Hand-over after the customer visit.

The customer rents handling cells to factories that are short of hands for a season. They want a floor-standing six-axis arm with a long reach, delivered with a plain two-finger air gripper so that it can work on its first day. Each arm changes site several times a year, is set up by whoever is there, and gets knocked about.

What they need:
- Reach of 3,124 mm from the base's turning axis to the wrist centre.
- 20 kg at the tool flange, gripper included. Permitted load moments are 52.6 N m about the fourth and fifth axes and 24.5 N m about the sixth.
- At least 150 degrees a second on each of the first three axes, and at least 320 degrees of turn on the base. Repeatability within 0.3 mm.
- The hirer's own hoses and cables, a bundle up to 32 mm thick, run inside the forearm and wrist.
- It takes their tool plates: 80 mm centring recess 3 mm deep, eight M5 screws and one 5 mm pin on a 65 mm circle.
- It plugs into our cabinet: 400 V servo supply, size 24B power plug, size 10B signal plug, two 6 mm air hoses at 6 bar.
- It bolts to a concrete floor. The base with its sockets stays within 700 x 550 mm. The whole arm weighs under 650 kg and can be moved by fork truck.
- It keeps its zero position for six months unplugged. Any back-up batteries are changed without unbolting it.
- Indoor use with dust and coolant splash, IP54. ISO 10218-1 applies.

Volume is 400 a year. Build cost should stay under 25,000 euros without the cabinet.

We assemble and machine in house. Our usual suppliers cover forging, sheet work, welding, plastics moulding, casting of all kinds, extrusion, gear cutting, grinding, printing and coating, and we buy drives and bearings from catalogues.

**Design reasoning**

**Twenty kilograms, three metres out**

The governing case is the arm stretched out level. I split the reach into 145 mm from J1 to J2, a 1,150 mm lower arm, then 250 mm up and 1,812 mm forward to the wrist centre. √(1,812² + 250²) is 1,829, so the total is 3,124 mm. The moment limit puts the load 52.6 / (20 × 9.81) = 0.268 m beyond J5, or 3.25 m from J2.

I estimate the lower arm, elbow, forearm and wrist at 125, 56, 30 and 4 kg, centred 0.42, 1.34, 2.28 and 3.0 m from J2. Holding them and the load takes (52 + 75 + 68 + 12 + 65) × 9.81, about 2,700 N m.

A spring balancer would allow a smaller motor, but it adds a heavy, preloaded part to a machine that strangers set up. A parallel link would bring the 11 kg elbow motor down to the shoulder and save 11 × 9.81 × 1.15 = 124 N m, but its rods restrict how far the elbow folds. I put the J2 and J3 drives on their own axes instead. A 4 kW, 25.5 N m motor through 141 : 1 at about 80% efficiency gives 2,870 N m at J2. That margin is only 6%, so mass on the forearm is expensive.

The other main axes:
- **J3** needs about 920 N m by the same masses. An 11.5 N m motor through 121 : 1 gives 1,110.
- **J1** carries no weight in its direction of turn. At full stretch the links and load make about 610 kg m² as point masses, so its 4,900 N m peak gives 8 rad/s², or 180 degrees a second in 0.4 s if the motor holds that torque up to full speed. Its ratio is 34.86 × 94/26 = 126 : 1.

At 3.1 m, 0.3 mm is a third of an arc-minute. Ordinary planetary boxes have several arc-minutes of play, so these three joints get cycloidal reducers. The reducers' own main bearings carry the links, and at J1 that means about 3,000 N m of static tilt.

The lower arm stands on the left, with the shoulder motor on the J2 axis to its right. A forked arm on both sides would load the joint evenly, but needs a second bearing in line and closes in the motor. The single arm pays with a side moment: 110 kg hanging 0.15 m beside it is 162 N m.

Base, turret and lower arm are ductile iron, which is stiff and cheap per kilogram. From the elbow outwards the castings are A356. Iron would weigh about 2.6 times as much there, and 10 kg more at 2 m is 196 N m, which is all of J2's margin.

**Keeping the middle open**

The hirer's bundle needs a clear way from elbow to flange, so I set a 50 mm bore and build the last three axes round it. Wrist motors at the elbow would need nested drive tubes round that bore. I put both 400 W motors in the root of the wrist fork instead. They weigh 1.7 kg each and cost J3 3.4 × 9.81 × 1.46 = 49 N m.

- **J4:** a 600 W motor sits beside the bore and drives a hollow strain-wave set, 80 : 1 in all, giving 107 N m. The stock size 40 has a 46 mm bore, and the size 50 has a 214 mm flange that won't enter my 178 mm nose. I keep the stock size 40 splines and order only the wave generator with a 57 mm bore, which costs less than a special reducer. Two 100 x 140 tapered roller bearings carry the forearm, about 570 N m static.
- **J5:** a belt and a size 25 strain-wave set, 80 : 1, give 66 N m against about 55 with the wrist's own weight. A crossed-roller bearing on one cheek and a ball bearing in the other carry the wrist.
- **J6:** a belt, a bevel pair and a last gear round the bore, 37.6 : 1, give 32 N m against 24.5. An eccentric sleeve takes the play out of the last pair.

**How the pieces are made**

At 400 a year, patterns and core boxes pay back and die-casting tools of this size would not. The large pieces are sand cast, as a rule with 1.2 degrees of draft and 3 mm of stock on machined faces. A welded base and turret would need stress relief and more fitting. Small round pieces are turned from bar or tube, spur gears are hobbed and case hardened, and sheet covers and brackets are laser cut. The duct foot in the elbow, with its side chamber, is printed in nylon.

**Lines that twist with the arm**

Both sockets and the air unions sit on a plate behind the base. Eight lines lie in slack loops inside the drum and rise through a guard tube of 65 mm bore, and about a metre of each takes the twist of J1. One 40 mm harness climbs outside the lower arm in two rubber-lined clamps. Routing it inside would protect it better, but a damaged harness would then take far longer to change on site.

Its thickest line is 18 mm and must allow a radius of 3.3 × 18 = 59 mm, which is tighter than most moving cables do. I estimate 70 mm at the tightest, at the end of J3's travel, so its flex life is to be tested. If no such cable lasts, it must be split into thinner ones. The wrist's leads enter the J4 bore through a clamp that keeps the twist off their plugs.

**Building it and opening it again**

The J1 reducer goes into the turret, and both go onto the base. The shoulder drive and lower arm follow, then the elbow, built up with its drives on the bench, then the harness, the forearm tube and the finished wrist. The connector plate and floor cover come last.

The plate pulls out 160 mm with its clamp, so the batteries are changed with the arm bolted down. Two packs feed the encoders through fuses, and one holds the count while the other is out. Each gear room has grease plugs. The turret has four machined seats with M12 threads for fork-lift brackets, which this design does not include.

**Against the brief**

- Reach: met, 3,124 mm.
- Payload and wrist moments: J4, J5 and J6 meet them on rated torque. J2 has 6% in hand on estimated masses, so the payload is to be tested at full stretch.
- Speed: to be tested under load. The motors' top speeds allow 180 degrees a second on J1 to J3, with J2 closest to its limit at 30 × 141 = 4,230 rpm of 4,500. But lifting the stretched arm at 150 degrees a second takes 2,700 × 2.62 = 7.1 kW at J2. That is more than the motor's 4 kW rating, and J3's 920 × 2.62 = 2.4 kW is more than its motor's 1.8 kW, so both depend on short peaks. The motors' torque curves and heating must allow 24 N m at 3,525 rpm for J2 and 9.5 N m at 3,025 rpm for J3, or larger motors have to go in.
- Base turn: 360 degrees as drawn, without a stop. The fixed stop on J1 will take some of that and must leave 320, which is to be checked once it is designed.
- Repeatability: to be tested.
- Tool lines: met in the straight parts, with the gripper off, since its body closes the flange. With the wrist's leads along the wall, about 37 mm stays free. Flexing of a full bundle at J5 is to be tested.
- Tool plates and cabinet connections: met. The flange has an 80 mm pilot, 8 mm high for the 3 mm recess, with eight M5 threads and a 5 mm pin hole on a 65 mm circle. The base has 24B and 10B sockets and two 6 mm air unions.
- Gripper: missed, as a falling part can hurt someone. Nothing in the model keeps the fingers shut when the air fails. Before release a closing spring, or a check valve at the gripper, has to be chosen and given room, and its weight comes off the part's share of the 20 kg.
- Base size: met, 626 x 480 mm over foot and sockets, of 700 x 550.
- Mass: met, 563 kg with gripper, of 650.
- Floor: eight M20 anchors hold the foot. Their pull in the hirer's concrete is to be tested.
- Fork truck: missed as delivered. The turret has the seats, but the brackets still have to be designed before release. They must come with every arm, within the 87 kg left under the mass limit, and a folded pose has to be worked out that keeps the weight between the forks.
- Zero position: met by calculation. One pack lasts 2,600 mAh / 0.3 mA = 8,700 hours, about a year against six months. Battery change in place: met.
- IP54: to be tested. Shafts have lip seals, and the covers over motors and wiring have gaskets. A rubber bung closes the tool way at the elbow, where splash would otherwise run into an open 50 mm bore. It comes out for a tool's lines, and the gap round them is then open, so a slit bung that seals on the bundle has to be added.
- ISO 10218-1: missed until fixed stops are in, and then to be tested. Every motor has a brake, and base and turret have threads for a J1 stop. No hard stops are fitted, and the ranges are the controller's. A control fault could throw the arm past them, so before release J1, J2 and J3 must get fixed stops that hold at full load and speed, J1's on stronger threads than the two M8 now in each part, as the stretched arm brings ½ × 610 × 3.14² = 3,000 J.
- Cost: not costed, so the 25,000 euros isn't shown until quotes for castings and drives are added up. Sand castings, stock splines at J4 and bar-turned small pieces serve it.

Some weak spots stay open. By friction alone the gripper's fingers hold only about 5 kg, an estimate still to be tested, so each ends in a lip that reaches 7 mm under the part. The lips carry parts 16 to 32 mm wide that have 10 mm of free room below them, and only while the gripper points down. All other loads over 5 kg need shaped fingers, which aren't in the model. The hirer must be asked what the first parts are. The J4 wave generator is a special with its own lead time. The pieces that clamp the forearm's bearings and the J5 bearing are ground to those bearings' measured widths, so each unit must be replaced as a set. The outside harness will take knocks, and still needs a guard between its clamps and a tougher sleeve on its loops.

design.py (build123d, millimetres) builds the pieces and their assembly, and ends with product, the parts list, where each made piece names the folder of its shop programs. Its other words: bodies: what moves as one, the first standing still; joins: how the copies of a body hold; joints: a tree, each at 0 in the pose drawn; couples: gears, screws, belts and cables; cables: drawn only; order: each copy with the way it comes from, and how far; show: about six seconds of the product at work; stands: false if it is held, hung or bolted down; mounted: what a wall, door or bench holds; yearly: how many are made in a year; spec: the ratings, loads, sizes and flows of such a product; drives: what moves each axis; tools: tool points with their payload. Part 1 of 5:

FILE: design.py
"""Six-axis long-reach arm with a hollow wrist: 20 kg, 3,124 mm reach, with a two-finger gripper.

Every link has its own frame: X forward, Y to the arm's left, Z up when the lower arm stands upright and the forearm is level.
"""
import math
from bisect import bisect
from functools import cache
from itertools import accumulate
from typing import NamedTuple

from build123d import *


# ---------------------------------------------------------------- axes and pose
SHOULDER_X, SHOULDER_Z = 145, 540
LOWER_LONG, ELBOW_RISE, FORE_LONG, FLANGE_X = 1150, 250, 1812, 100
LEAN, PITCH, BEND, TWIST = -42, 15, 90, 25  # lower arm from upright, forearm above level, flange down, gripper turned

BASE = Rot(0, 0, -90)  # the turret stands at zero and shares this frame
LOWER = BASE * Pos(SHOULDER_X, 0, SHOULDER_Z) * Rot(0, LEAN, 0)
ELBOW = LOWER * Pos(0, 0, LOWER_LONG) * Rot(0, -LEAN - PITCH, 0)
FORE = ELBOW * Pos(0, 0, ELBOW_RISE)
WRIST = FORE * Pos(FORE_LONG, 0, 0) * Rot(0, BEND, 0)

# ---------------------------------------------------------------- shop standards
DRAFT, STOCK = 1.2, 3  # on the sand castings
LEAD, EDGE = 1, 0.5  # lead-in chamfers of large and of small seats
PLAY, GRIP, FINE_GRIP = 0.04, 0.02, 0.01  # off the shaft in a located fit; on the shaft in a pressed one, and in a small one
SHEET, THICK_SHEET, GASKET, GASKET_GAP = 3, 5, 1, 0.85
SEAL_OVER, LIP_UNDER = 0.3, 0.8  # rubber: on the outside of what is pressed in, and off the bore of a lip
CLAMP_GAP = 0.2  # stays open under a retainer, so that its screws clamp the bearing's ring
END_FLOAT = 0.1  # of a shaft whose two bearings each stop it one way
PITCHES = {3: 0.5, 4: 0.7, 5: 0.8, 6: 1, 8: 1.25, 10: 1.5, 12: 1.75, 16: 2}
CORE_HOLE = {3: 2.5, 4: 3.3, 5: 4.2, 6: 5, 8: 6.8, 10: 8.5, 12: 10.2, 16: 14}
CLEAR = {3: 3.4, 4: 4.5, 5: 5.5, 6: 6.6, 8: 9, 10: 11, 12: 13.5, 16: 17.5}
HEAD = {3: 5.5, 4: 7, 5: 8.5, 6: 10, 8: 13, 10: 16, 12: 18, 16: 24, 20: 30}
COUNTERBORE = {3: 6.5, 4: 7.5, 5: 9.5, 6: 11}
DRILL_POINT, DOWEL_ROOM = 140, 2
EDGE_BREAK = 0.4  # on cut edges that a hand meets, by the chamfer mill or in the tumbler
PIN_LAND, PIN_FLANK = {4: 1, 5: 1, 6: 1.5, 8: 1.5, 12: 2}, 30  # of a diamond pin's head, by its diameter
X, Y, Z = Vector(1, 0, 0), Vector(0, 1, 0), Vector(0, 0, 1)
FLIP = Rot(180, 0, 0)


# ---------------------------------------------------------------- places
def facing(way, x=0, y=0, z=0, spin=0):
    """A place on a face: its Z points out of the face, along way."""
    return Plane((x, y, z), Y if abs(way.X) > 0.9 else X, way).location * Rot(0, 0, spin)


def circle_of(place, pcd, count, start=0):
    return [place * Rot(0, 0, start + 360 * k / count) * Pos(pcd / 2, 0) for k in range(count)]


def spots(place, points):
    return [place * Pos(*point) for point in points]


def corners(x, y):
    return [(x, y), (-x, y), (-x, -y), (x, -y)]


def sunk(places, depth):
    return [place * Pos(0, 0, -depth) for place in places]


def flank(y=0):
    """The plane for an outline in X and Z, at y; its normal is -Y."""
    return Plane.XZ.offset(-y)


# ---------------------------------------------------------------- outlines and bodies
def wrap(circles, inset=0):
    """The face that a band encloses when it runs anticlockwise round circles (u, v, radius); a negative radius is a hollow."""
    rounds = [(Vector(u, v), r - inset) for u, v, r in circles]
    runs = []
    for (a, ra), (b, rb) in zip(rounds, rounds[1:] + rounds[:1]):
        out = (b - a).normalized().rotate(Axis.Z, -math.degrees(math.acos((ra - rb) / (b - a).length)))
        runs.append((a + out * ra, b + out * rb))
    edges = []
    for (a, b), (c, _) in zip(runs, runs[1:] + runs[:1]):
        edges += [Edge.make_line(a, b), Edge.make_tangent_arc(b, (b - a).normalized(), c)]
    return Face(Wire(edges))


def oblong(u0, u1, v0, v1, r):
    """The circles of a rectangle with round corners."""
    return [(u1 - r, v0 + r, r), (u1 - r, v1 - r, r), (u0 + r, v1 - r, r), (u0 + r, v0 + r, r)]


def slab(circles, y0, y1, inset=0):
    """An outline in X and Z, straight from y0 to y1."""
    return Solid.extrude(flank(y0) * wrap(circles, inset), Y * (y1 - y0))


def drafted(circles, y0, y1, parting=0, edge=0, inset=0, draft=DRAFT):
    """An outline in X and Z that narrows from the parting to y0 and y1, with its outer edges rounded."""
    halves = []
    for y in {y0, y1} - {parting}:
        half = Solid.extrude_taper(flank(parting) * wrap(circles, inset), -Y * abs(y - parting), draft)
        if edge:
            half = half.fillet(edge, half.faces().sort_by(Axis.Y)[0].edges())
        halves.append(half.mirror(flank(parting)) if y > parting else half)
    return halves[0].fuse(*halves[1:]) if halves[1:] else halves[0]


def chamfered(profile):
    """Points (radius, z) of a turned profile that is given as (diameter, z) or (diameter, z, chamfer)."""
    points = [Vector(p[0] / 2, p[1]) for p in profile]
    out = []
    for k, (p, here) in enumerate(zip(profile, points)):
        sides = (points[k - 1], points[(k + 1) % len(points)])
        out += [here + (side - here).normalized() * p[2] for side in sides] if p[2:] and p[2] else [here]
    return [(p.X, p.Y) for p in out]


def turned(profile, place=Location()):
    """The body that a profile of (diameter, z, chamfer) gives about the place's Z."""
    half = Face(Wire.make_polygon([(r, 0, z) for r, z in chamfered(profile)]))
    return place * Solid.revolve(half, 360, Axis.Z)


def drum(profile, place=Location()):
    """A cast round body: a profile of (diameter, z, corner radius) about the place's Z."""
    half = Face(Wire.make_polygon([(p[0] / 2, 0, p[1]) for p in profile]))
    for d, z, r in (p for p in profile if p[2:]):
        half = half.fillet_2d(r, [half.vertices().sort_by_distance((d / 2, 0, z))[0]])
    return place * Solid.revolve(half, 360, Axis.Z)


def sleeve(inside, outside, z0, z1, edge=0):
    """The profile of a plain ring or rod."""
    return [(inside, z0, edge if inside else 0), (outside, z0, edge), (outside, z1, edge), (inside, z1, edge if inside else 0)]


def block(x0, x1, y0, y1, z0, z1):
    return Solid.make_box(x1 - x0, y1 - y0, z1 - z0, Plane((x0, y0, z0)))


def section(z, x0, x1, y0, y1, full, parting):
    """A lofted link's outline at z: widest at the parting, drafted from there; full is 2 for an ellipse, 6 for nearly square."""
    x, half, edges = (x0 + x1) / 2, (x1 - x0) / 2, []
    for high in (y1 - parting, y0 - parting):
        lean = math.tan(math.radians(2 * DRAFT)) * abs(high)
        turns = [k * math.pi / 400 for k in range(401)]
        rise = [abs(math.sin(t)) ** (2 / full) if 0 < k < 400 else 0 for k, t in enumerate(turns)]
        fine = [Vector(x + (half - lean * r) * math.copysign(abs(math.cos(t)) ** (2 / full), math.cos(t)), parting + high * r, z) for t, r in zip(turns, rise)]
        run = [0, *accumulate((b - a).length for a, b in zip(fine, fine[1:]))]
        marks = [(bisect(run, s := run[-1] * k / 16) - 1, s) for k in range(1, 16)]
        points = [fine[0], *(fine[i] + (fine[i + 1] - fine[i]) * ((s - run[i]) / (run[i + 1] - run[i])) for i, s in marks), fine[-1]]
        ways = [Vector(-lean, way * high, 0).normalized() * (run[-1] / 16) for way in (1, -1)]
        edges.append(Edge.make_spline(points, ways, parameters=list(range(17)), scale=False))
    return Wire(edges)


def lofted(rows, parting, z0, z1, wall=0, count=22):
    """A smooth body from z0 to z1 through rows (z, x0, x1, y0, y1, full), which it never overshoots; with wall, the room in it."""
    rates = [[(v - u) / (b[0] - a[0]) for u, v in zip(a, b)] for a, b in zip(rows, rows[1:])]
    slopes = [rates[0], *([2 * p * q / (p + q) if p * q > 0 else 0 for p, q in zip(a, b)] for a, b in zip(rates, rates[1:])), rates[-1]]
    wires = []
    for z in (z0 + (z1 - z0) * i / (count - 1) for i in range(count)):
        k = min(bisect([row[0] for row in rows], z), len(rates)) - 1
        h = rows[k + 1][0] - rows[k][0]
        t = (z - rows[k][0]) / h
        row = [(1 + 2 * t) * (1 - t) ** 2 * a + t * (1 - t) ** 2 * h * p + t * t * (3 - 2 * t) * b + t * t * (t - 1) * h * q
               for a, b, p, q in zip(rows[k], rows[k + 1], slopes[k], slopes[k + 1])]
        wires.append(section(*(v + wall * way for v, way in zip(row, (0, 1, -1, 1, -1, 0))), parting))
    return Solid.make_loft(wires)


# ---------------------------------------------------------------- features, cut from the piece that is being built
def cut(*bodies):
    add(list(bodies), mode=Mode.SUBTRACT)


def point_of(d):
    return d / 2 / math.tan(math.radians(DRILL_POINT / 2))


def drilled(places, d, depth, above=0):
    cut(*(turned([(0, above), (d, above), (d, -depth), (0, -depth - point_of(d))], place) for place in places))


def tapped(places, size, depth, above=0, spare=3):
    """Blind threads, with the core hole some spare pitches deeper."""
    core, deep = CORE_HOLE[size], depth + spare * PITCHES[size]
    cut(*(turned([(0, above), (size, above), (size, -depth), (core, -depth), (core, -deep), (0, -deep - point_of(core))], place) for place in places))


def spot_faced(places, d, above):
    """Clears all that stands over the places."""
    cut(*(turned(sleeve(0, d, 0, above), place) for place in places))


def dowelled(places, dowel, grip=0):
    """Reamed holes for half of a dowel, (diameter, length); with grip it is pressed in."""
    drilled(places, dowel[0] - grip, dowel[1] / 2 + DOWEL_ROOM)


def notched(*marks):
    cut(*(prism([(0, 0, mark.wide / 2), (mark.long, 0, mark.wide / 2)], mark.place, -mark.deep, 1) for mark in marks))


def bored(place, steps, above=0):
    """A stepped bore: (diameter, depth, lead-in) of each step, the widest first."""
    profile, top = [(0, above)], 0
    for k, (d, depth, lead) in enumerate(steps):
        mouth = d + 2 * lead
        profile += [(mouth, above)] * (k == 0 and above > 0) + [(mouth, -top)] + [(d, -top - lead)] * bool(lead) + [(d, -depth)]
        top = depth
    cut(turned(profile + [(0, -top)], place))


# ---------------------------------------------------------------- bought drives, to catalogue sizes
class Bolts(NamedTuple):
    pcd: float
    count: int
    size: int
    start: float = 0

    def on(self, place=Location()):
        return circle_of(place, self.pcd, self.count, self.start)


class Motor(NamedTuple):
    """An AC servo: its flange lies on z = 0 and its shaft points up; stator, brake and encoder end that far below."""
    square: float
    flange: float
    pilot: float
    pilot_high: float
    cord: float  # of the O-ring round the pilot
    bolts: Bolts
    shaft: float
    shoulder: float
    tip: float
    key: float
    end_screw: int
    stator: float
    brake: float
    encoder: float
    brake_d: float
    encoder_d: float
    sockets: tuple  # (thread, out, across, below) for power with brake, and for the encoder


class Reducer(NamedTuple):
    """A cycloidal reducer: its output face lies on z = 0 and its input side is up."""
    flange_d: float
    spigot_d: float
    out_d: float
    flange_z: float
    seat_z: float
    long: float
    case_bolts: Bolts
    out_bolts: Bolts
    bore: float
    dowel: tuple  # the diamond pin that clocks the carrier: diameter and length

    def dowel_on(self, place):
        return place * Pos(self.out_bolts.pcd / 2, 0)


class Gear(NamedTuple):
    module: float
    teeth: int
    backlash: float  # off each tooth

    @property
    def pitch_d(self):
        return self.module * self.teeth

    @property
    def tip_d(self):
        return self.module * (self.teeth + 2)


class Pulley(NamedTuple):
    """For a round-toothed belt: pitch, teeth, how far the cords lie over the rim, the groove's width, depth and mouth, and the radius of its edges."""
    pitch: float
    teeth: int
    cord: float
    groove: float
    deep: float
    mouth: float
    edge: float

    @property
    def rim_d(self):
        return round(self.pitch * self.teeth / math.pi - 2 * self.cord, 1)

    @property
    def outline(self):
        crest = self.rim_d / 2 - self.edge
        side = math.asin(self.mouth / 2 / crest)
        groove = [(crest, -side, self.edge), (self.rim_d / 2 - self.deep + self.groove / 2, 0, -self.groove / 2), (crest, side, self.edge)]
        return [(*tuple(polar(r, 2 * math.pi * (k + 0.5) / self.teeth + turn))[:2], size) for k in range(self.teeth) for r, turn, size in groove]


class Mark(NamedTuple):
    """A notch that runs from a place along its X. At an axis's zero, a gauge blade enters those of both its links."""
    place: Location
    long: float
    deep: float = 2
    wide: float = 4


LARGE = Motor(180, 18, 114.3, 4, 1.5, Bolts(200, 4, 12, 45), 35, 20, 70, 10, 8, 172, 218, 252, 160, 96, ((40, 86, 0, 195), (17, 54, 0, 236)))
MEDIUM = Motor(130, 12, 110, 6, 1.5, Bolts(145, 4, 8, 45), 22, 12, 55, 6, 6, 130, 176, 210, 116, 80, ((23, 62, 0, 153), (17, 45, 0, 194)))
SMALL = Motor(80, 8, 70, 3, 1, Bolts(90, 4, 5, 45), 19, 19, 35, 6, 5, 85, 120, 148, 76, 56, ((23, 41, 0, 103), (17, 32, 0, 135)))
TINY = Motor(60, 7, 50, 3, 0, Bolts(70, 4, 4, 45), 11, 11, 29, 4, 4, 70, 100, 126, 56, 40, ((12, 21, 10, 113), (8, 21, -10, 113)))
UNIT_GAP = 0.1
PLUGS = {40: (46, 48, 12), 23: (28, 48, 9), 17: (21, 38, 8), 12: (15, 24, 6), 8: (11, 20, 5)}  # by thread: diameter, length, and length of the thread
ANGLED_THREAD, ANGLED_OUTLET = 40, 55  # the largest plug turns its cable through a right angle

J1_UNIT = Reducer(340, 284, 245, 78, 103, 111, Bolts(316, 12, 12), Bolts(190, 12, 16, 15), 100, (12, 24))
J2_UNIT = Reducer(325, 284, 245, 62, 92, 125, Bolts(304, 16, 12, 11.25), Bolts(190, 12, 16, 15), 52, (12, 24))
J3_UNIT = Reducer(221, 186, 160, 42, 60, 80, Bolts(204, 16, 8, 11.25), Bolts(120, 12, 12, 15), 36, (8, 16))
J1_RATIO, J2_RATIO, J3_RATIO, J4_RATIO, J5_RATIO = 34.86, 141, 121, 50, 80
CORD, CORD_GROOVE, CORD_DEEP, CORD_AT = 3, 4.2, 2.4, 4.5  # the O-rings of the cycloidal reducers, squeezed 20%
GUARD_CORD, GUARD_GROOVE, GUARD_GROOVE_DEEP = 2, 2.65, 1.5  # those of the guard tubes, squeezed 20 to 25%
CRUSH, FINE_CORD = 1.4, 1.5  # in cords: the chamfer that squeezes an O-ring 18% into the corner of a pilot; the cord at J4 and J6
OUT_PILOT, INPUT_NOSE = 4, 26

# The gear pairs are lapped together after hardening, which no step names
CENTRE_GEAR, J1_PINION = Gear(2.5, 94, 0.05), Gear(2.5, 26, 0.05)
ROLL_GEAR, ROLL_PINION = Gear(1.5, 64, 0.03), Gear(1.5, 40, 0.03)
RING_GEAR, RING_PINION = Gear(1, 88, 0.01), Gear(1, 17, 0.01)  # as the eccentric sleeve sets them
BEVEL_GEAR, BEVEL_PINION, BEVEL_FACE = Gear(1.5, 28, 0.02), Gear(1.5, 14, 0.02), 7.5  # as their shims set them
PRESSURE_ANGLE = 20
HTD_5M, GT_3M = (0.57, 3.3, 2.2, 4.4, 0.48), (0.38, 1.7, 1.2, 2.4, 0.25)
BEND_PULLEY, TWIST_PULLEY, TWIST_WHEEL = Pulley(5, 30, *HTD_5M), Pulley(3, 22, *GT_3M), Pulley(3, 80, *GT_3M)
BELT_Y, BELT_WIDE, PULLEY_WIDE, PULLEY_FLANGE = 93.5, 9, 10.5, 1.5
PULLEY_END = BELT_Y + PULLEY_WIDE + PULLEY_FLANGE
KEYWAY_DEEP, KEY, KEYSEAT_DEEP = {10: 3.3, 6: 2.8, 4: 1.8}, 4, 2.5  # DIN 6885; the wrist's keys

# Bearings and lip seals: bore, outside, width
CENTRE_BEARING, JOURNAL_BEARING, BEND_BEARING, FLANGE_BEARING = (90, 115, 13), (55, 72, 9), (50, 66, 8), (70, 100, 13)
TAPER_BEARING, TAPER_CUP, GEAR_BEARING, NOSE_BEARING = (100, 140, 25), 20, (70, 90, 10), (65, 85, 10)  # ISO 355: the cup is narrower than the cone
WAVE_BEARING, PILOT_BEARING, SHAFT_BEARING, NEEDLE_BEARING, CROSS_BEARING = (15, 28, 7), (10, 19, 5), (12, 28, 8), (12, 24, 13), (12, 28, 8)
CENTRE_SEAL, GUARD_SEAL, ROLL_SEAL, FLANGE_SEAL, NECK_SEAL = (75, 95, 10), (55, 72, 8), (120, 140, 7.5), (80, 95, 8), (55, 65, 5)
BEND_SEAL, WAVE_SEAL, CROSS_SEAL = NECK_SEAL, (15, 24, 5), (18, 26, 4)

# ---------------------------------------------------------------- base, in its own frame
FOOT_THICK, BASE_HIGH, BOX_BACK, BASE_WALL = 28, 205, -366, 16
FOOT_CORNER = [(222, 62, -22), (196, 132, 29), (180, 184, 44), (122, 210, 30), (62, 252, -24)]
FOOT = [c for su, sv in corners(1, 1) for c in [(su * u, sv * v, r) for u, v, r in FOOT_CORNER][::su * sv]]
BASE_DRUM = [(0, FOOT_THICK - 4), (392, FOOT_THICK - 4), (392, FOOT_THICK), (384, FOOT_THICK + 5, 10), (368, BASE_HIGH, 10), (0, BASE_HIGH)]
BOX_PLAN = [(-110, -104, 20), (-110, 104, 20), (-356, 146, 16), (-356, -146, 16)]
DECK_UNDER, DECK_TOP, BASE_ROOM_D, BASE_WELL_D = 118, 146, 344, 300
BOX_ROOM = [(-110, -92, 16), (-110, 92, 16), (-334, 126, 16), (-334, -126, 16)]
BOX_WINDOW = oblong(-122, 122, 32, 172, 14)
RIB_ANGLES, RIB_THICK, RIB_REACH, RIB_HIGH = (50, 130, 230, 310), 16, 222, 185
ANCHOR_SIZE, ANCHOR_D, ANCHOR_SEAT, ANCHOR_Z = 20, 22, 36, FOOT_THICK - 2
ANCHORS = spots(Pos(0, 0, ANCHOR_Z), corners(192, 160) + corners(115, 200))  # for M20 anchor bolts
FOOT_DOWELS, FOOT_DOWEL_D, FOOT_DOWEL_DEEP, DOWEL_VENT = spots(FLIP, [(0, 212), (0, -212)]), 12, 18, 6.8
FLOOR_SEAT, FLOOR_COVER_D, FLOOR_BOLTS = facing(-Z, z=4.5), 378, Bolts(360, 12, 4, 15)  # the cover that closes the drum from below

GUARD_D, GUARD_BORE, GUARD_FLANGE, GUARD_LONG, GUARD_BOLTS = CENTRE_SEAL[0], 65, (98, 8), 224, Bolts(88, 4, 5, 45)
J1_GUARD = [(GUARD_BORE, -GUARD_FLANGE[1], LEAD), (GUARD_FLANGE[0], -GUARD_FLANGE[1], EDGE), (GUARD_FLANGE[0], 0), (GUARD_D - PLAY, 0),
            (GUARD_D - PLAY, GUARD_LONG, LEAD), (GUARD_BORE, GUARD_LONG, LEAD)]
DECK_FROM_BELOW, DECK_FROM_ABOVE = facing(-Z, z=DECK_UNDER), facing(Z, z=DECK_TOP)
GUARD_RING_Z, GUARD_RING_D = 40, GUARD_D - 2 * GUARD_GROOVE_DEEP  # the O-ring that closes the carrier's bore
DECK_SEAT_D, DECK_EARTH = 228, DECK_FROM_BELOW * Pos(-66, 0) * Rot(0, 0, 90)
DECK_BORE = [(J1_UNIT.out_d, OUT_PILOT, LEAD), (GUARD_D, DECK_TOP - DECK_UNDER, LEAD)]
J1_AT = Pos(0, 0, DECK_TOP - OUT_PILOT)
DECK_LEAD, DECK_LEAD_ANGLE = 1.5, 30  # eases the guard tube's O-ring into the deck from below
# The old grease of J1 leaves under the reducer: down through the carrier, and out through the deck to a plug in the drum
DRAIN_AT, DRAIN_D, DRAIN_RING, DRAIN_Z = Pos(0, -112), 8, 10, 130
DRAIN_SEAT_D, BASE_GREASE = DRAIN_RING + 2 * GUARD_CORD, (facing(-Y, 0, -186, DRAIN_Z), 73)
BASE_STOP_HOLES = spots(Pos(-216, 0, BASE_HIGH - 2), [(0, 16), (0, -16)])  # for the block of J1's fixed stop, which is still to be designed and needs stronger threads

# The connector plate
PLATE_AT = facing(-X, BOX_BACK - GASKET_GAP, 0, 102)
PLATE = oblong(-150, 150, -92, 92, 12)
PLATE_SCREWS = corners(136, 81) + corners(46, 81) + [(136, 0), (-136, 0)]
SOCKETS = {"power": ((-45, 44), 140, 130, 112), "signal": ((-68, -40), 93, 83, 65)}  # place, length, hole spacing, cut-out; Han 24B and 10B
SOCKET_WIDE, SOCKET_HOLES, SOCKET_CUT, SOCKET_FOOT, SOCKET_BACK = 43, 32, 35, 5, 22
AIR_PORTS, AIR_THREAD, AIR_BACK = [(66, 50), (98, 50)], 12, 14
EARTH_AT = (110, 2)
BOARD_SIZE, BOARD_CORNER, BOARD_THICK, BOARD_HOLES, BOARD_RISE, BOARD_CENTRE = (84, 50), 2, 1.6, corners(37, 20), 8, (58, -36)
BOARD_PLUGS = {"J1": (-22, 12), "J2": (22, 12), "J3": (-22, -12), "J4": (22, -12)}
BATTERY_AT, BATTERY, BATTERY_EARS = [(-78, 2), (4, 2)], (56, 19, 20), 66
# The line clamp stands on the plate and comes out with it; the slack loops in the drum pay out the lines, so the packs are changed with the robot bolted down
BOARD_PILLAR, CLAMP_PILLAR, CLAMP_PILLARS = (3, 5.5, BOARD_RISE, 6), (6, 10, 120, 14), [(66, 19), (-66, 19)]  # thread, across flats, length, depth of the thread
LINE_CLAMP, LINE_CLAMP_LOW, PLATE_PULL = (24, 150, 68), 36, 160
LINE_CLAMP_AT = Pos(BOX_BACK - GASKET_GAP + CLAMP_PILLAR[2] + LINE_CLAMP[0] / 2, 0, LINE_CLAMP_LOW)
LINE_CLAMP_SEATS = spots(PLATE_AT * FLIP * Pos(0, 0, CLAMP_PILLAR[2] + LINE_CLAMP[0]), [(u, -v) for u, v in CLAMP_PILLARS])

# ---------------------------------------------------------------- turret, in the base's frame
TURRET_UNDER, J1_MOTOR_Z, J1_MOTOR_ANGLE = 245, 355, 225
J1_CENTRES = (CENTRE_GEAR.pitch_d + J1_PINION.pitch_d) / 2
J1_MOTOR_AT = Rot(0, 0, J1_MOTOR_ANGLE) * Pos(J1_CENTRES, 0, J1_MOTOR_Z) * Rot(0, 0, -90) * FLIP
J1_MOTOR_XY = tuple(J1_MOTOR_AT.position)[:2]
TURRET_DISC = [(0, 233), (384, 233), (384, 288, 14), (306, 296, 14), (298, 336, 20), (0, 356)]
RING_D, RING_BACK, RING_FACE = 356, -4, 92
PEDESTAL = [(SHOULDER_X, SHOULDER_Z, RING_D / 2 - 3), (-34, 366, -68), (72, 292, 32), (184, 298, 48)]
PEDESTAL_WALL, GUSSET_Y, GUSSET_Z = 18, -64, 425
PEDESTAL_RIB = {80: [(142, 286, 8), (142, 348, 8)], 122: [(142, 286, 6), (142, 290, 6)]}  # its outline at two places along Y
MOTOR_HOUSE = [(0, 0, 62), (-150, 0, 84), (*J1_MOTOR_XY, 122)]
HOUSE_ROOM, HOUSE_FLOOR, HOUSE_ROOF = [(-90, 0, 50), (-150, 0, 62), (*J1_MOTOR_XY, 96)], 273, 320
GEAR_ROOM_D, GEAR_ROOM_TOP = 252, 313
HORN_XS, HORN_Y, HORN_Z, HORN_WIDE, HORN_HIGH = (88, -116), 238, 292, 46, 82  # seats of the fork-lift brackets
HORN_WEB = oblong(HORN_XS[1], HORN_XS[0], 264, 308, 14)
HORN_HOLES = [facing(way * Y, x, way * HORN_Y, HORN_Z + dz) for way in (1, -1) for x in HORN_XS for dz in (-16, 16)]
TURRET_LUGS = [[(142, 734, 13), (128, 700, 14), (162, 700, 14)], [(204, 728, 13), (184, 690, 14), (218, 682, 14)],
               [(326, 512, 24), (300, 560, 14), (290, 460, 14)]]
PEDESTAL_LUG = [(268, 350, 14), (254, 378, 10), (232, 326, 10)]
LUG_Y, JACK_HOLES = 58, spots(Pos(0, 0, HORN_WEB[1][1] + HORN_WEB[1][2]), [(0, 180), (0, -180)])  # holes to clamp it on the mill

TURRET_FROM_BELOW, SHOULDER_FROM_LEFT = facing(-Z, z=TURRET_UNDER), facing(Y, SHOULDER_X, RING_FACE, SHOULDER_Z)
J2_MOTOR_AT = facing(Y, SHOULDER_X, 0, SHOULDER_Z, spin=90)
J1_BORE = [(J1_UNIT.spigot_d, 10, LEAD), (GEAR_ROOM_D + 2, 68, 0), (CENTRE_BEARING[1], 82, EDGE), (106, 84, 0), (CENTRE_SEAL[1], 94, EDGE), (80, 113, 0)]
J1_MOTOR_SEAT, BRACKET_SEAT = oblong(-92, 92, -92, 92, 34), oblong(HORN_XS[1] - 40, HORN_XS[1] + 40, 152, HORN_Y + 16, 11)
J1_MOTOR_BORE = [(LARGE.pilot, 5, CRUSH * LARGE.cord), (80, 38, 0)]
J2_BORE = [(J2_UNIT.flange_d + 2, 30, LEAD), (J2_UNIT.spigot_d, 68, LEAD)]
J2_MOTOR_BORE, J2_MOTOR_SEAT = [(LARGE.pilot, 27, CRUSH * LARGE.cord)], 244
J2_OUT_Y = RING_FACE - J2_BORE[0][1] + J2_UNIT.seat_z
J2_AT = facing(-Y, SHOULDER_X, J2_OUT_Y, SHOULDER_Z)
GREASE_THREAD, WRIST_GREASE_THREAD = 8, 6
GREASE_PLUGS = {8: (8, 14, 5, 18), 6: (4, 10, 3, 13)}  # by thread: its length, the head's diameter and height, and the spot face
TURRET_STOP_HOLES = spots(TURRET_FROM_BELOW * Pos(181, 0), [(0, 16), (0, -16)])  # for the dog that meets the base's block
TURRET_GREASE = [(facing(Z, 96, 27.5, 707), 40), (facing(-Y, SHOULDER_X + 108, 0, SHOULDER_Z), 26),  # two for J2 and two for J1, with the depth
                 (facing(Z, -176, 34, J1_MOTOR_Z), 38), (facing(-Z, -150, -150, TURRET_UNDER), 31)]
J1_GROMMET_THICK, CABLE_SQUEEZE = 14, 0.5  # the grommet stops on a cast lip
J1_GROMMET_Z = TURRET_UNDER + J1_BORE[-1][1] - J1_GROMMET_THICK


class Loop(NamedTuple):
    """A line through J1: its diameter, where the connector plate's clamp and the turret's grommet grip it, and its slack way round the drum between them."""
    d: float
    clamp: tuple
    grommet: tuple
    radius: float
    level: float
    angles: range
    knee: float


J1_LINES = {  # about a metre of each takes the twist of J1
    "arm power": Loop(18, (-48, 50), (-14, 14), 157, 20, range(240, 466, 45), 46),
    "arm signal": Loop(10, (-46, 86), (5, 23), 156, 78, range(240, 451, 30), 78),
    "air 1": Loop(6, (-28, 86), (17, 16), 142, 78, range(240, 421, 30), 78),
    "air 2": Loop(6, (-14, 86), (22, 6), 130, 78, range(240, 391, 30), 78),
    "J1 power": Loop(15, (6, 62), (-20, -7), 157, 58, range(115, -156, -45), 58),
    "J1 encoder": Loop(7, (18, 94), (-2, -2), 156, 94, range(120, -121, -30), 94),
    "J2 power": Loop(15, (-18, 50), (5, -20), 157, 41, range(100, -81, -45), 41),
    "J2 encoder": Loop(7, (4, 94), (19, -10), 142, 94, range(120, -31, -30), 94),
}

CENTRE_GEAR_Z, CENTRE_GEAR_BOLTS, CENTRE_HUB_D = 284, Bolts(108, 8, 6, 22.5), 124
CENTRE_GEAR_BLANK = [(80, 3), (CENTRE_HUB_D, 3), (CENTRE_HUB_D, 0, EDGE), (CENTRE_GEAR.tip_d, 0), (CENTRE_GEAR.tip_d, 24), (96, 24), (96, 30),
                     (CENTRE_BEARING[0] + FINE_GRIP, 30), (CENTRE_BEARING[0] + FINE_GRIP, 43, EDGE), (80, 43, EDGE)]
CENTRE_GEAR_SEAT, CENTRE_BEARING_Z = 17, TURRET_UNDER + J1_BORE[2][1] - CENTRE_BEARING[2]
J1_INPUT_TOP = CENTRE_GEAR_Z + CENTRE_GEAR_BLANK[0][1] - J1_AT.position.Z
J1_PINION_BLANK = [(LARGE.shaft, 0, EDGE), (52, 0, LEAD), (52, 26), (J1_PINION.tip_d, 26), (J1_PINION.tip_d, 52), (LARGE.shaft, 52, EDGE)]
END_WASHERS = {8: (48, 6, 17.9), 5: (28, 4, 11.2), 4: (18, 3, 9)}  # by screw: diameter, thickness, countersink

TURRET_BRACKET_Z = 324
TURRET_BRACKET = [(-116, 168, 13), (-116, 214, 13), (-176, 290, 14), (-244, 290, 14), (-244, 222, 14), (-160, 168, 13)]
TURRET_BRACKET_SCREWS = [(-116, 172), (-116, 210)]
TURRET_BOX_AT = Pos(-214, 258, TURRET_BRACKET_Z + THICK_SHEET)
TURRET_EARTH = Pos(-146, 180, TURRET_BRACKET_Z + THICK_SHEET)
JUNCTION, JUNCTION_SCREWS = (72, 72, 60), [(20, 20), (-20, -20)]
# The box's angled gland aims the harness up and outward, so its slack loop stays off the fork-lift seats and the hub over the whole range of J2
GLAND_BEND, GLAND_RADIUS, GLAND_LEAN = 30, 30, 30  # its angle, the radius of its middle line, and how far it is turned outward from upright
GLAND_FOOT = facing(X, JUNCTION[0] / 2, 0, JUNCTION[2] / 2, spin=90 - GLAND_LEAN)
GLAND_CENTRE = GLAND_FOOT * Pos(GLAND_RADIUS, 0)

# ---------------------------------------------------------------- lower arm, in its own frame
ARM_PARTING, ARM_WALL = 140, 12
ARM_ROWS = [(50, -158, 158, 114, 202, 3.2), (150, -134, 120, 110, 203, 4), (250, -108, 90, 106, 204, 4.5), (340, -98, 82, 99, 204, 4.5),
            (450, -94, 83, 95, 204, 4.5), (560, -94, 85, 95, 204, 4.5), (680, -106, 59, 110, 204, 4.5), (800, -128, 22, 118, 204, 4.5),
            (900, -140, 13, 118, 204, 4.5), (1000, -138, 28, 118, 203, 4.5), (1080, -116, 62, 120, 200, 4),
            (LOWER_LONG, -88, 84, 122, 196, 3.5)]  # z, back, front, inner face, outer face, fullness
ARM_ROOM = (90, 1110)
HUB_RIM, HUB_FACE, HEAD_RIM, HEAD_FACE = 106, 207, 118, 203
ARM_HUB = [(0, HUB_RIM), (348, HUB_RIM, 3), (350, ARM_PARTING), (346, 180, 46), (274, HUB_FACE + STOCK, 10), (0, HUB_FACE + STOCK)]
ARM_HEAD = [(0, HEAD_RIM), (218, HEAD_RIM, 3), (220, ARM_PARTING), (216, 182, 40), (180, HEAD_FACE + STOCK, 8), (0, HEAD_FACE + STOCK)]
ARM_HEEL = [(-176, 1098, 14), (-176, 1040, 14), (-112, 966, 18), (-84, 1112, 14)]
ARM_LUG, ARM_LUG_Y = [(78, 262, 14), (50, 280, 14), (50, 226, 14)], (100, 152)
ARM_PAD_Y = 207
ARM_PADS = {"lower": oblong(-80, 6, 186, 332, 14), "upper": oblong(-116, -28, 792, 994, 14)}
ARM_WINDOWS = {"lower": oblong(-58, -16, 222, 300, 20), "upper": oblong(-93, -51, 850, 950, 20)}  # for the core's prints
ARM_BRACKETS = {"lower": [(-6, 176, 14), (-6, 322, 14), (-70, 322, 14), (-108, 278, 14), (-108, 222, 14), (-70, 176, 14)],
                "upper": [(-41, 794, 14), (-41, 978, 14), (-108, 1006, -14), (-168, 1026, 10), (-177, 930, -20), (-143, 794, 14)]}
ARM_BRACKET_SCREWS = {"lower": [(-66, 202), (-8, 202), (-8, 318), (-66, 318)], "upper": [(-102, 868), (-42, 868), (-42, 978), (-102, 978)]}
ARM_BRACKET_THICK, CLAMP_AT = 4, {"lower": (-70, 250), "upper": (-105, 812)}
HARNESS_D, SLEEVE_D, SLEEVE_LONG, SLEEVE_SQUEEZE = 40, 58, 84, 3
SADDLE_THICK, SADDLE_WIDE, SADDLE_BEND, SADDLE_FOOT = 2, 50, 2, 51
SADDLE_SCREWS = corners(44, 14)
CLAMP_Y = ARM_PAD_Y + ARM_BRACKET_THICK
SADDLE_RELIEFS = spots(facing(Y, CLAMP_AT["upper"][0], ARM_PAD_Y, CLAMP_AT["upper"][1]), SADDLE_SCREWS[::3])  # for the screws' tips


class Hub(NamedTuple):
    """An end of the lower arm: the cast cup round the reducer, the seat, and the covered well for its screws."""
    z: float
    unit: Reducer
    out_y: float
    face_y: float
    cup_d: float
    relief_d: float
    well_d: float
    wall: float
    cover_d: float
    cover_bolts: Bolts

    @property
    def seat(self):
        return facing(-Y, 0, self.out_y - OUT_PILOT, self.z)

    @property
    def face(self):
        return facing(Y, 0, self.face_y, self.z)

    @property
    def floor(self):
        return facing(Y, 0, self.out_y + self.wall, self.z)

    @property
    def ring_d(self):
        """The step for the O-ring on the carrier's face, inside the screws."""
        return self.relief_d + 10

    @property
    def grease(self):
        return spots(self.floor * Pos(0, 0, -2), [(self.relief_d / 4, 0), (-self.relief_d / 4, 0)])


J3_SEAT_Y, J3_RING_FACE, J3_MOTOR_Y = 88, 106, 41
SHOULDER_HUB = Hub(0, J2_UNIT, J2_OUT_Y, HUB_FACE, 316, 140, 222, 26, 260, Bolts(242, 8, 5, 22.5))
ELBOW_HUB = Hub(LOWER_LONG, J3_UNIT, J3_SEAT_Y + J3_UNIT.seat_z, HEAD_FACE, 196, 80, 146, 24, 174, Bolts(160, 6, 5))

# ---------------------------------------------------------------- elbow housing, in its own frame
ELBOW_RING_D, ELBOW_NEAR, ELBOW_FAR, ELBOW_BACK, ELBOW_WALL = 244, 110, -215, 120, 14
ELBOW_SIDE = [(0, 0, ELBOW_RING_D / 2), (306, 116, 24), (298, 298, 32), (250, 272, 58), (142, 284, 28), (86, 128, -28)]
ELBOW_FLOOR, ELBOW_KNEE, ELBOW_KEEL, ELBOW_RING_FAR = 68, -124, -8, -48  # the underside runs in from the floor of the box to the ring
GEAR_CASE, GEAR_CASE_Y = [(366, 200, 26), (358, 300, 36), (290, 300, 36), (290, 200, 26)], (-146, 114)
NOSE_D, NOSE_X = 178, 406
ELBOW_BOSS, ELBOW_BOSS_Y = oblong(268, 324, 100, 224, 12), 150
ELBOW_LUGS = [[(40, 124, 9), (22, 100, 9), (70, 90, 9)], [(-2, -132, 12), (36, -100, 10), (-22, -100, 10)], [(212, 328, 9), (200, 306, 9), (228, 306, 9)]]
ELBOW_WINDOW = oblong(-186, 80, 153, 286, 16)
ELBOW_COVER = oblong(-203, 97, 138, 300, 16)
ELBOW_COVER_SCREWS = [(-180, 145.5), (-193, 284)] + [(y, z) for y in (-96, -20) for z in (145.5, 293)] + [(74, 293), (89, 166), (89, 230), (-195, 220)]
ELBOW_FACE_Z = 136  # the back is faced from here up
ELBOW_COVER_AT = facing(X, ELBOW_BACK - GASKET_GAP - SHEET)
J3_MOTOR_WELL, MOTOR_WALL_X = 178, 310
J3_FROM_LEFT, J3_MOTOR_AT, J3_AT = facing(Y, y=J3_RING_FACE), facing(Y, y=J3_MOTOR_Y, spin=-90), facing(-Y, y=ELBOW_HUB.out_y)
J3_BORE = [(J3_UNIT.flange_d + 2, J3_RING_FACE - J3_SEAT_Y, LEAD), (J3_UNIT.spigot_d, 42, LEAD)]
J3_MOTOR_BORE = [(MEDIUM.pilot, 27, CRUSH * MEDIUM.cord)]
J4_CENTRES, J4_MOTOR_ANGLE = (ROLL_GEAR.pitch_d + ROLL_PINION.pitch_d) / 2, 202.5
ROLL_AXIS = facing(X, z=ELBOW_RISE)
J4_MOTOR_AT = ROLL_AXIS * Rot(0, 0, J4_MOTOR_ANGLE) * Pos(J4_CENTRES, 0, MOTOR_WALL_X)
J4_MOTOR_PAD = oblong(-41.5, 41.5, -41.5, 41.5, 15)
# No stock reducer that the nose can hold passes a 50 mm way: a size 40 has a 46 bore, and a size 50 a 214 flange. So the reducer's maker supplies
# its stock size 40 splines and flexible bearing (72 bore) with the cam ground to order on a wider hollow shaft
J4_SEAT_X, J4_OUT_X, J4_INPUT_X, J4_GEAR_X, J4_BACK_X, J4_CAM_X = 396, 409, 346, 334, 362, (365, 380)
J4_CASE_D, J4_FLANGE_D, J4_FLANGE, J4_INPUT_D, J4_INPUT_BORE, J4_PLATE_PILOT = TAPER_BEARING[1], 170, 11, GEAR_BEARING[0], 57, 104
J4_CASE_BOLTS, J4_OUT_BOLTS, J4_GEAR_BOLTS, J4_GUARD_BOLTS = Bolts(158, 12, 6), Bolts(86, 12, 6, 15), Bolts(63.5, 6, 3), Bolts(66, 4, 3, 45)
J4_BORE, NOSE_RING_X = [(J4_FLANGE_D + 1, NOSE_X - J4_SEAT_X, EDGE), (J4_CASE_D, 52, CRUSH * FINE_CORD)], 374  # the ring takes the case's screws
J4_SEAL_BORE, J4_GEAR_FLOOR = [(GUARD_SEAL[1], GUARD_SEAL[2], EDGE), (66, 24, 0)], 327  # a lip seal on the guard tube closes the gear room
J4_MOTOR_BORE = [(SMALL.pilot, 20, CRUSH * SMALL.cord)]
J4_GUARD_FLANGE, J4_GUARD_LONG, PASSAGE_D = (76, 4), 94, 50
J4_GUARD = [(PASSAGE_D, 0, LEAD), (J4_GUARD_FLANGE[0] - PLAY, 0, EDGE), (J4_GUARD_FLANGE[0] - PLAY, J4_GUARD_FLANGE[1], EDGE), (GUARD_SEAL[0] - GRIP, J4_GUARD_FLANGE[1]),
            (GUARD_SEAL[0] - GRIP, J4_GUARD_LONG, LEAD), (PASSAGE_D, J4_GUARD_LONG, LEAD)]
# The wave generator runs in a ball bearing on either side of its cam: one in the input plate, next to the gear, and one in the reducer's output
GEAR_BEARING_X, NOSE_BEARING_X, INPUT_PLATE_X, INPUT_PLATE_BOLTS = 353, 382, 356, Bolts(122, 6, 4)
INPUT_PLATE = [(84, GEAR_BEARING_X - 2), (98, GEAR_BEARING_X - 2, EDGE), (98, INPUT_PLATE_X), (136, INPUT_PLATE_X, EDGE), (136, J4_BACK_X, EDGE), (J4_PLATE_PILOT - GRIP, J4_BACK_X),
               (J4_PLATE_PILOT - GRIP, J4_BACK_X + 2, 0.3), (GEAR_BEARING[1], J4_BACK_X + 2, EDGE), (GEAR_BEARING[1], GEAR_BEARING_X - END_FLOAT), (84, GEAR_BEARING_X - END_FLOAT)]
# Two tapered roller bearings, back to back, carry the forearm. Their cups stand against a rib in the roll housing, which takes the thrust both ways;
# the reducer's output clamps their cones on the roll shaft, over a spacer that is ground to give the preload
TAPER_X, RIB_WIDE, RIB_BORE = 412, 6, 131
RIB_X = (TAPER_X + TAPER_BEARING[2], TAPER_X + TAPER_BEARING[2] + RIB_WIDE)
TAPER_END, CUP_SEAT = RIB_X[1] + TAPER_BEARING[2], TAPER_BEARING[1] - FINE_GRIP
CONE_SPACER = sleeve(TAPER_BEARING[0] + 0.2, 110, *RIB_X, 0.3)
ROLL_BACK, ROLL_FRONT, ROLL_D, ROLL_SEAT = J4_SEAT_X + J4_FLANGE, 477, 174, 464
ROLL_HOUSING = [(CUP_SEAT, ROLL_BACK, CRUSH * FINE_CORD), (ROLL_D, ROLL_BACK, EDGE), (ROLL_D, ROLL_FRONT, LEAD), (CUP_SEAT, ROLL_FRONT, EDGE),
                (CUP_SEAT, RIB_X[1]), (RIB_BORE, RIB_X[1]), (RIB_BORE, RIB_X[0]), (CUP_SEAT, RIB_X[0])]
ROOT_D, TUBE_START, ROLL_SHAFT_BORE, ROLL_SHAFT_SEAT = 168, 490, 64, 469
# The shaft's end seats on the output, clear of the guard tube. It is ground to the measured stack of cones and spacer, so the screws don't dish the output
ROLL_RELIEF_X = J4_OUT_X + 1

ROLL_SHAFT = [(ROLL_SHAFT_BORE, ROLL_RELIEF_X, EDGE), (J4_GUARD_FLANGE[0], ROLL_RELIEF_X), (J4_GUARD_FLANGE[0], J4_OUT_X),
              (TAPER_BEARING[0] + FINE_GRIP, J4_OUT_X, EDGE), (TAPER_BEARING[0] + FINE_GRIP, TAPER_END),
              (ROLL_SEAL[0], TAPER_END, LEAD), (ROLL_SEAL[0], ROLL_FRONT + 1), (ROOT_D, ROLL_FRONT + 1, EDGE), (ROOT_D, TUBE_START, EDGE), (ROLL_SHAFT_BORE, TUBE_START, EDGE)]
SCREW_WAY = [(0, 0, 6), (8, 0, 6)]  # notches in the shaft's flange pass the housing's screws, so both are pressed together on the bench
ROLL_GEAR_BLANK = [(J4_INPUT_BORE, 0, EDGE), (ROLL_GEAR.tip_d, 0), (ROLL_GEAR.tip_d, 15), (J4_INPUT_D, 15, EDGE), (J4_INPUT_D, J4_INPUT_X - J4_GEAR_X), (J4_INPUT_BORE, J4_INPUT_X - J4_GEAR_X)]
ROLL_PINION_BLANK = [(SMALL.shaft, 0, EDGE), (34, 0, EDGE), (34, 4), (ROLL_PINION.tip_d, 4), (ROLL_PINION.tip_d, 21), (SMALL.shaft, 21, EDGE)]
TERMINAL_AT, TERMINAL, TERMINAL_SCREWS = facing(X, 126, 42, 190), (72, 56, 44), [(29, 16), (29, -16)]  # behind the cover, on a boss of the left wall
TERMINAL_X = TERMINAL_AT.position.X + TERMINAL[2]
TERMINAL_BOSS, TERMINAL_SEAT = oblong(62, 104, 166, 214, 6), oblong(50, 79, 156, 224, 10)
# The four trunk lines are moulded into the block's back and end in plugs at the elbow's box; all other lines plug in where a hand reaches through the window
TERMINAL_PORTS = {  # by line: the way that its gland or socket faces, its place on that face, and the line's diameter
    "elbow power": (Z, (2, -12, 0), 18), "elbow signal": (Z, (8, 14, 0), 10), "elbow air 1": (Z, (-15, -22, 0), 6), "elbow air 2": (Z, (-29, -22, 0), 6),
    "J3 power": (-X, (0, -4, 32), 10), "J3 encoder": (-X, (0, -20, 24), 7), "J4 power": (-X, (0, 18, 12), 7), "J4 encoder": (-X, (0, 14, 28), 6),
    "J5 power": (Y, (10, 0, 14), 5), "J5 encoder": (Y, (-6, 0, 14), 5), "J6 power": (Y, (10, 0, 31), 5), "J6 encoder": (Y, (-6, 0, 31), 5),
    "tool air 1": (Y, (26, 0, 14), 6), "tool air 2": (Y, (26, 0, 31), 6),
}
PORT_WALL, PORT_LONG = 2.5, 8
# A duct takes the open way for a tool's lines from the cover to the guard tube, and keeps it apart from the electrics.
# The wrist's own lines enter it by a side chamber, through a clamp that takes the twist of J4 off their plugs
DUCT_D, DUCT_X, DUCT_PLAY, DUCT_SPIGOT, DUCT_FOOT = 56, (112, 283), 0.3, J4_SEAL_BORE[1][0] - 0.5, 313  # the tube is glued into its foot
DUCT_TUBE = sleeve(PASSAGE_D, DUCT_D, *DUCT_X, LEAD)
TOOL_BUNG = (4, 12, 40)  # closes the empty way: the head's thickness, the stem's length, and the diameter of the room in it
CHAMBER, CHAMBER_ROOM, CHAMBER_MOUTH, CHAMBER_X, CHAMBER_WALL = oblong(10, 53, -32, 32, 6), oblong(0, 50, -20, 20, 3), oblong(31, 50, -20, 20, 3), (271, 311), 3
DUCT_SOCKET = [(DUCT_D + DUCT_PLAY, CHAMBER_X[0]), (DUCT_SPIGOT, CHAMBER_X[0]), (DUCT_SPIGOT, 318, LEAD), (GUARD_SEAL[0] + 2, 318), (GUARD_SEAL[0] + 2, 305), (PASSAGE_D, 298),
               (PASSAGE_D, DUCT_X[1]), (DUCT_D + DUCT_PLAY, DUCT_X[1])]
DUCT_SCREWS, DUCT_BOSS, DUCT_SEAT_D, DUCT_THREAD = [(40, 26), (40, -26)], 12, 15, 9
DUCT_SEATS = [place * FLIP for place in spots(ROLL_AXIS * Pos(0, 0, DUCT_FOOT), DUCT_SCREWS)]
LEAD_CLAMP, LEAD_CLAMP_X = oblong(29, 53, -32, 32, 3), CHAMBER_X[0] - 20
ROLL_LINES = {"tool air 1": (45, 16), "J5 power": (40, 10), "J5 encoder": (35, 4), "J6 encoder": (35, -4), "J6 power": (40, -10), "tool air 2": (45, -16)}  # in the clamp
COVER_GROMMETS = [(-112, 178, 10), (-153, 166, 7), (0, ELBOW_RISE, DUCT_D)]  # the J3 leads, and the duct
ELBOW_GREASE = [(facing(Z, 352, -40, 334), 20), (facing(-X, -118, 66, 0), 27), (facing(-Y, 356, -145, 216), 16)]  # J4 in, J3, J4 out

# The bracket holds its box 12 mm outside the harness where that leaves the upper clamp, so the harness slips under it as J3 swings over.
# Its 800 mm loop then bends to R 70 at the end of the range; the thickest line in it allows R 60
ELBOW_BRACKET_X, ELBOW_BRACKET_Y, ELBOW_BRACKET_BEND = 331, 320, 8
ELBOW_BRACKET_FOOT, ELBOW_BRACKET_TAPER = (270, 102, 222), (96, 40)  # the foot's back edge, bottom and top; where the web narrows
ELBOW_BRACKET_LEG = [(300, 140), (240, 158), (128, 117), (105, 173), (244, 220), (300, 202)]
ELBOW_BRACKET_SCREWS = [(292, 112), (292, 212)]
TRUNKS = {"power": (292, 162, 18), "signal": (292, 193, 10), "air 1": (284, 131, 6), "air 2": (302, 131, 6)}  # the lines into the boss: x, z, diameter
GROMMET_WALL = 3
TRUNK_WAYS = {line: d + 3 if "air" in line else d + 2 * PORT_WALL + 2 for line, (*_, d) in TRUNKS.items()}  # in the boss; each passes its line's plug
TRUNK_HOLES = {line: max(way + 1, TRUNKS[line][2] + 2 * GROMMET_WALL) for line, way in TRUNK_WAYS.items()}  # in the bracket
ELBOW_BOX_AT, ELBOW_BOX, HARNESS_GLAND = facing(-Y, 147, ELBOW_BRACKET_Y, 157, spin=22), (76, 60, 48), (46, 8)
ELBOW_BOX_PORTS = {"power": (0, 26), "signal": (20, 26), "air 1": (-20, 31), "air 2": (-20, 14)}  # across its front and off the bracket
ELBOW_EARTH = facing(-Y, 250, ELBOW_BRACKET_Y, 200, spin=8)
SIDE_COVER, SIDE_SEAT_Y, SIDE_COVER_SCREWS = oblong(132, 242, 128, 268, 12), 108, [(x, z) for x in (140, 234) for z in (136, 198, 260)]
SIDE_WINDOW = oblong(190, 228, 146, 250, 12)  # to guide the trunk lines' plugs into the boss

# ---------------------------------------------------------------- forearm tube, in the forearm's frame
TUBE_END, TUBE_WALL, ROOT_FLANGE, TIP_FLANGE = 1262, 7, 18, 16
TUBE_SECTION = [(38, -27, 12), (38, 27, 12), (22, 39.5, 12), (0, 2.5, 50), (-22, 39.5, 12), (-38, 27, 12), (-38, -27, 12), (-22, -39.5, 12), (0, -2.5, 50), (22, -39.5, 12)]
TUBE_ROOT = [(0, TUBE_START - 8), (ROOT_D, TUBE_START - 8), (ROOT_D, 513, 6), (140, 522, 12), (114, 552, 40), (92, 610), (0, 614)]
TUBE_TIP = [(0, 1186), (92, 1190), (116, 1243, 4), (158, 1245, 3), (158, TUBE_END + 8), (0, TUBE_END + 8)]
TUBE_PAD, TUBE_PAD_Y = oblong(620, 1222, -34, 34, 24), 53
# The wall runs on under the long cover, so that the tube is closed against twist; two round ports carry the core, and let a finger guide the lines
TUBE_RECESS, RECESS_Y, TUBE_PORT_XS, TUBE_PORT_D = oblong(640, 1202, -19, 19, 18), 51, (876, 968), 28
TUBE_COVER_SCREWS = [(x, z) for x in range(646, 1200, 92) for z in (-27, 27)]
HATCH_XS, HATCH_Y = (750, 1108), -78
HATCH, HATCH_COVER, HATCH_WINDOW, HATCH_SCREWS = oblong(-92, 92, -52, 38, 18), oblong(-87, 87, -47, 33, 14), oblong(-68, 68, -32, 18, 22), [(x, z - 7) for x, z in corners(77, 29)]
TUBE_FROM_AHEAD = facing(X, TUBE_END)
WASHER, WASHER_THICK = (8.4, 16), 1.6  # hardened, under the screws that bear on the soft casting
ROOT_PCD, ROOT_ANGLES = 150, [quarter + side for quarter in (0, 90, 180, 270) for side in (-15, 15)]
TUBE_ROOT_SCREWS = [facing(X, TUBE_START + ROOT_FLANGE, spin=angle) * Pos(ROOT_PCD / 2, 0) for angle in ROOT_ANGLES]
FORK_BOLTS = Bolts(140, 6, 8)  # the sixth place, behind the hatch, takes a dowel
FORK_SCREWS = [p for k, p in enumerate(FORK_BOLTS.on(facing(-X, TUBE_END - TIP_FLANGE))) if k != 3]
# The tube is too long to stand in the mill or lie in the lathe, so a dowel and a diamond pin locate each end in place of a spigot
ROOT_DOWEL, FORK_DOWEL = (8, 16), (6, 16)
ROOT_DOWELS = [facing(X, TUBE_START, spin=angle) * Pos(ROOT_PCD / 2, 0) for angle in (45, 135)]
FORK_DOWELS = [facing(X, TUBE_END, spin=angle) * Pos(FORK_BOLTS.pcd / 2, 0) for angle in (30, 180)]
SEAT_POCKETS = [(way, oblong(TUBE_START + ROOT_FLANGE, 602, -34, 34, 6.5), 58) for way in (Y, Z, -Y, -Z)]  # milled from outside: way, outline, floor
for seat in FORK_SCREWS:
    way = max((Y, Z, -Y, -Z), key=seat.position.dot)
    x, across, out = (facing(way).inverse() * seat).position
    SEAT_POCKETS.append((way, oblong(x - 22, x, across - 15, across + 15, 6.5), round(out - 9)))

# ---------------------------------------------------------------- wrist fork, in the forearm's frame
FORK_GAP, TRAY_FLOOR, FORK_RIM, COVER_FACE, RIM_WIDE, FORK_WALL = 70, 76, 92, 114, 9, 5
CHEEKS = {1: [(FORE_LONG, 0, 58), (1560, -404, 500), (1380, 50, 46), (1400, 26, 66), (1460, 260, 302), (1640, -432, -400)],
          -1: [(FORE_LONG, 0, 53), (1560, -404, 500), (1380, 50, 46), (1392, 26, 58), (1440, 270, 302), (1640, -430, -400)]}
TRAY_CAST, COVER_ROOM_Y = 81, 110
COVER_SCREW_XS = {1: (1372, 1462, 1552, 1642, 1732, 1846), -1: (1372, 1462, 1552, 1632, 1706, 1778, 1842)}
COVER_SEAT_Y, COVER_NICHE, RIM_SCREW_INSET = 102, [(0, 0, 4), (12, 0, 4)], 5  # a screw's niche is open to the outside
BELL = [(0, TUBE_END - 8), (158, TUBE_END - 8), (158, TUBE_END - STOCK), (161, 1300), (150, 1342, 24), (0, 1348)]
BRIDGE = [(1546, 20, 22), (1542, 66, 26), (1380, 50, 43), (1330, 20, 22)]
BELL_ROOM, CHANNEL_D, CHANNEL_Z, CHANNEL_X = (128, 1284, 1326), 54, -12, 1346
# A sleeve takes the open way for a tool's lines through the motors' room to the channel. A grommet round it closes the room and grips the motors' leads; the hoses lie in the sleeve
FORK_GROMMET_THICK, CHANNEL_AT, PASSAGE_SLEEVE_D = 14, facing(-X, BELL_ROOM[2], 0, CHANNEL_Z), 55
FORK_BORE, CHANNEL_BORE = [(86, FORK_GROMMET_THICK, LEAD), (82, 24, 0)], [(56, 14, 0), (PASSAGE_D + 2, 22, 0)]
SLEEVE_SEAT, SLEEVE_END = CHANNEL_BORE[0][0] + 4 * GRIP, BELL_ROOM[2] + CHANNEL_BORE[0][1]
PASSAGE_SLEEVE = [(PASSAGE_D, TUBE_END + 1, LEAD), (PASSAGE_SLEEVE_D, TUBE_END + 1, LEAD), (PASSAGE_SLEEVE_D, BELL_ROOM[2] - 2), (SLEEVE_SEAT, BELL_ROOM[2] - 1),
                  (SLEEVE_SEAT, SLEEVE_END, LEAD), (PASSAGE_D, SLEEVE_END, LEAD)]
FORK_LINES = {"J5 power": (-25, 20, 5), "J5 encoder": (-15, 29, 5), "J6 power": (25, 20, 5), "J6 encoder": (15, 29, 5), "tool air 1": (-4, -33, 6), "tool air 2": (4, -33, 6)}  # y, z, diameter
WRIST_MOTOR_Z, WRIST_MOTOR_X = 54, {1: 1400, -1: 1518}  # the bend motor's belt runs in the left cheek, the twist motor's in the right
WRIST_MOTOR_AT = {side: facing(side * Y, x, side * TRAY_FLOOR, WRIST_MOTOR_Z, spin=90 - 90 * side) for side, x in WRIST_MOTOR_X.items()}  # the sockets face each other
MOTOR_WINDOW, PLUG_WINDOW = oblong(-33.5, 33.5, -31.5, 31.5, 7), oblong(-33.5, 66, -31.5, 31.5, 7)  # a motor's plugs are reached through the far cheek
MOTOR_PLATE = [(23, -23, 7.5), (43, -10, 6.5), (43, 10, 6.5), (23, 23, 7.5), (-23, 23, 7.5), (-43, 10, 6.5), (-43, -10, 6.5), (-23, -23, 7.5)]
MOTOR_PLATE_THICK, MOTOR_SLOTS, MOTOR_SLOT_LONG = 4, corners(39.5, 9), 6  # the slots tension the belt
# J5 has a size 25 cup-type gear set, to its catalogue sizes: a circular spline of 85 x 10 with a 67 pilot and 16 screws on a 75 circle, 24 from the flexspline's 40 boss.
# The input cap holds the spline in the cheek; the same screws hold the barrel and the ring that clamp the output bearing
J5_OUT_Y, J5_BOSS_Y, J5_BOSS, J5_SPLINE_D, J5_SPLINE_PILOT = 37, 49.5, (20, 40, 3), 85, (67, 3)
J5_SPLINE_Y, J5_CUP_Y = J5_BOSS_Y + 24, J5_BOSS_Y + J5_BOSS[2]
J5_CAP_Y, J5_BORE = J5_SPLINE_Y + 10, [(J5_SPLINE_D, 8, EDGE)]
J5_CASE_BOLTS, J5_CAP_BOLTS, J5_OUT_BOLTS = Bolts(75, 16, 4), Bolts(91, 16, 3, 11.25), Bolts(30, 8, 6)
BEND_BEARING_END, BEND_SPLIT, BEND_D, BEND_SHOULDER, HUB_SPIGOT = J5_OUT_Y + BEND_BEARING[2], 43.5, J5_SPLINE_D - 1, 61, (18, 2.5)
BEND_SEAL_Y, PILOT_BEARING_Y = BEND_BEARING_END + 1, J5_BOSS_Y - PILOT_BEARING[2]
BEND_NIP = 0.02  # the faces of ring and hub are ground to the measured bearing, so that their shoulders nip its rings when the faces are seated
BEND_RING = [(BEND_SHOULDER, J5_OUT_Y - 1.5), (BEND_D, J5_OUT_Y - 1.5, EDGE), (BEND_D, BEND_SPLIT, 0.3), (BEND_BEARING[1] - FINE_GRIP, BEND_SPLIT, 0.3),
             (BEND_BEARING[1] - FINE_GRIP, J5_OUT_Y + BEND_NIP), (BEND_SHOULDER, J5_OUT_Y + BEND_NIP)]
